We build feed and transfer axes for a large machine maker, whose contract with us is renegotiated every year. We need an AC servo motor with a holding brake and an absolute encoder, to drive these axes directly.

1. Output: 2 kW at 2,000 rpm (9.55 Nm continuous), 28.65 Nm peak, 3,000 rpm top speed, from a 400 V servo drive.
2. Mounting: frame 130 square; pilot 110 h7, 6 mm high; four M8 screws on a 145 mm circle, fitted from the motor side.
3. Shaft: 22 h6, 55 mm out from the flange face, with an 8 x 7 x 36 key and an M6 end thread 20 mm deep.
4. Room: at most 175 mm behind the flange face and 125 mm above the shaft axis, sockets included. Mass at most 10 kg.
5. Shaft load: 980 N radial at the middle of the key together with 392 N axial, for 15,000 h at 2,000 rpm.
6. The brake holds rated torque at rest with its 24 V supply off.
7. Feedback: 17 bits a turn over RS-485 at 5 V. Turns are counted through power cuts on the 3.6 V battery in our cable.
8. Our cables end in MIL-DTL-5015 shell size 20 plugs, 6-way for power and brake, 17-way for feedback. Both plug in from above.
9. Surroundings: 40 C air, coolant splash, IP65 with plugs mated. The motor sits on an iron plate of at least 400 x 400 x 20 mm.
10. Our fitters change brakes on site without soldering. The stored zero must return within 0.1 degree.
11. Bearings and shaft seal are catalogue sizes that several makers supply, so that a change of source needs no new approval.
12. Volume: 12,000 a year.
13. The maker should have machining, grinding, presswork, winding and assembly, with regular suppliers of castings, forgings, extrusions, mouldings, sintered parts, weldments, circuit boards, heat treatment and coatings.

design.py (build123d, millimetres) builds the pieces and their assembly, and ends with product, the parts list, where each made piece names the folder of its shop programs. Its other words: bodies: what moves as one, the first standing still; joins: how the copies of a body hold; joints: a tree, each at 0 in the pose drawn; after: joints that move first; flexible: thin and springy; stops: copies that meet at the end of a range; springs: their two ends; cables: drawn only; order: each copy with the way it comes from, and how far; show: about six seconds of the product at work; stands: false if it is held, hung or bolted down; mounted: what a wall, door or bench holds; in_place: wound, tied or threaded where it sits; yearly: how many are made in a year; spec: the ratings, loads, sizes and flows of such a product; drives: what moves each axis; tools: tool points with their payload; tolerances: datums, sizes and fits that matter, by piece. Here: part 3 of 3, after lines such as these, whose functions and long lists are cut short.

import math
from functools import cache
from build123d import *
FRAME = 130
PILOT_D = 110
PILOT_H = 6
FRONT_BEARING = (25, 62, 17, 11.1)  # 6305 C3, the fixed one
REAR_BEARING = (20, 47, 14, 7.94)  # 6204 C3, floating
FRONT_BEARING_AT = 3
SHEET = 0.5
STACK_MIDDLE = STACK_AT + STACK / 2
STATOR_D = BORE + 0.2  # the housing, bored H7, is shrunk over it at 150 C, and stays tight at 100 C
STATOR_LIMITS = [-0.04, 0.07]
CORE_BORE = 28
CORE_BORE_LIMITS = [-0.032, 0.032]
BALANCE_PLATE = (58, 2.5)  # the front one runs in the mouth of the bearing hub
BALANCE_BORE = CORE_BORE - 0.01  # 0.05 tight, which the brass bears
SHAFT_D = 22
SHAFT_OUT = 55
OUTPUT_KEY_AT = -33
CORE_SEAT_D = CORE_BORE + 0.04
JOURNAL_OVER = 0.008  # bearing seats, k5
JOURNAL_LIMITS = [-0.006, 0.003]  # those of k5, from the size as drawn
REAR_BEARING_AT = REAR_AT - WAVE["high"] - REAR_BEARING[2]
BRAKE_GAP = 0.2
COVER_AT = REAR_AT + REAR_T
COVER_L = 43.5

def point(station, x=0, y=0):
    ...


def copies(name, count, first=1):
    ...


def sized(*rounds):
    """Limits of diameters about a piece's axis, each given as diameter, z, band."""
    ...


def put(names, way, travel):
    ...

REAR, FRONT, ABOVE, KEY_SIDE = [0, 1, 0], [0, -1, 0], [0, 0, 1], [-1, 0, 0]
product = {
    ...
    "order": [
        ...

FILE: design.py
        put("Pedestal gasket-1", ABOVE, 10), put("Pedestal-1", ABOVE, 15), put("Receptacle gasket-1", ABOVE, 10),
        put(["Power receptacle-1", "Power insert-1", *copies("Power pin", 4), *copies("Brake pin", 2)], ABOVE, 20),
        put(copies("Pedestal washer", 4), ABOVE, 25), put(copies("Pedestal screw", 4), ABOVE, 55),
        put("Shaft seal-1", FRONT, 60), put("Output key-1", KEY_SIDE, 10),
    ],
    "show": [
        {"move": {"brake release": BRAKE_GAP}, "seconds": 0.3},
        {"move": {"shaft": 90}, "seconds": 0.7},
        {"move": {"shaft": -180}, "seconds": 1.2},
        {"move": {"shaft": 1080}, "seconds": 3.5},
        {"move": {"brake release": 0}, "seconds": 0.3},
    ],
    "tolerances": {
        "Stator lamination": sized((STATOR_D, SHEET / 2, STATOR_LIMITS)),
        "Rotor lamination": sized((CORE_BORE, SHEET / 2, CORE_BORE_LIMITS)),
        "Balance plate": sized((BALANCE_BORE, BALANCE_PLATE[1] / 2, "JS7")),
        "Shaft": sized(
            (SHAFT_D, OUTPUT_KEY_AT, "h6"), (CORE_SEAT_D, STACK_MIDDLE, "js5"),
            *[(size[0] + JOURNAL_OVER, z + size[2] / 2, JOURNAL_LIMITS) for size, z in ((FRONT_BEARING, FRONT_BEARING_AT), (REAR_BEARING, REAR_BEARING_AT))],
        ),
        "Front shield": sized((PILOT_D, -PILOT_H / 2, "h7")),
    },
    "stands": False,
    "mounted": ["Front shield-1"],
    "spec": {
        "size": [FRAME, SHAFT_OUT + COVER_AT + COVER_L, None],
        "grams": 9000,
        "volts": 400,
        "watts": 2000,
        "ip": 65,
        "mates": [["Front shield-1", "PCD 145"]],
        "loads": [
            {"on": "Shaft-1", "newtons": 980, "way": [0, 0, -1], "at": point(OUTPUT_KEY_AT)},
            {"on": "Shaft-1", "newtons": 392, "way": REAR, "at": point(-SHAFT_OUT)},
            {"joint": "shaft", "newton_metres": 28.65},
        ],
    },
}
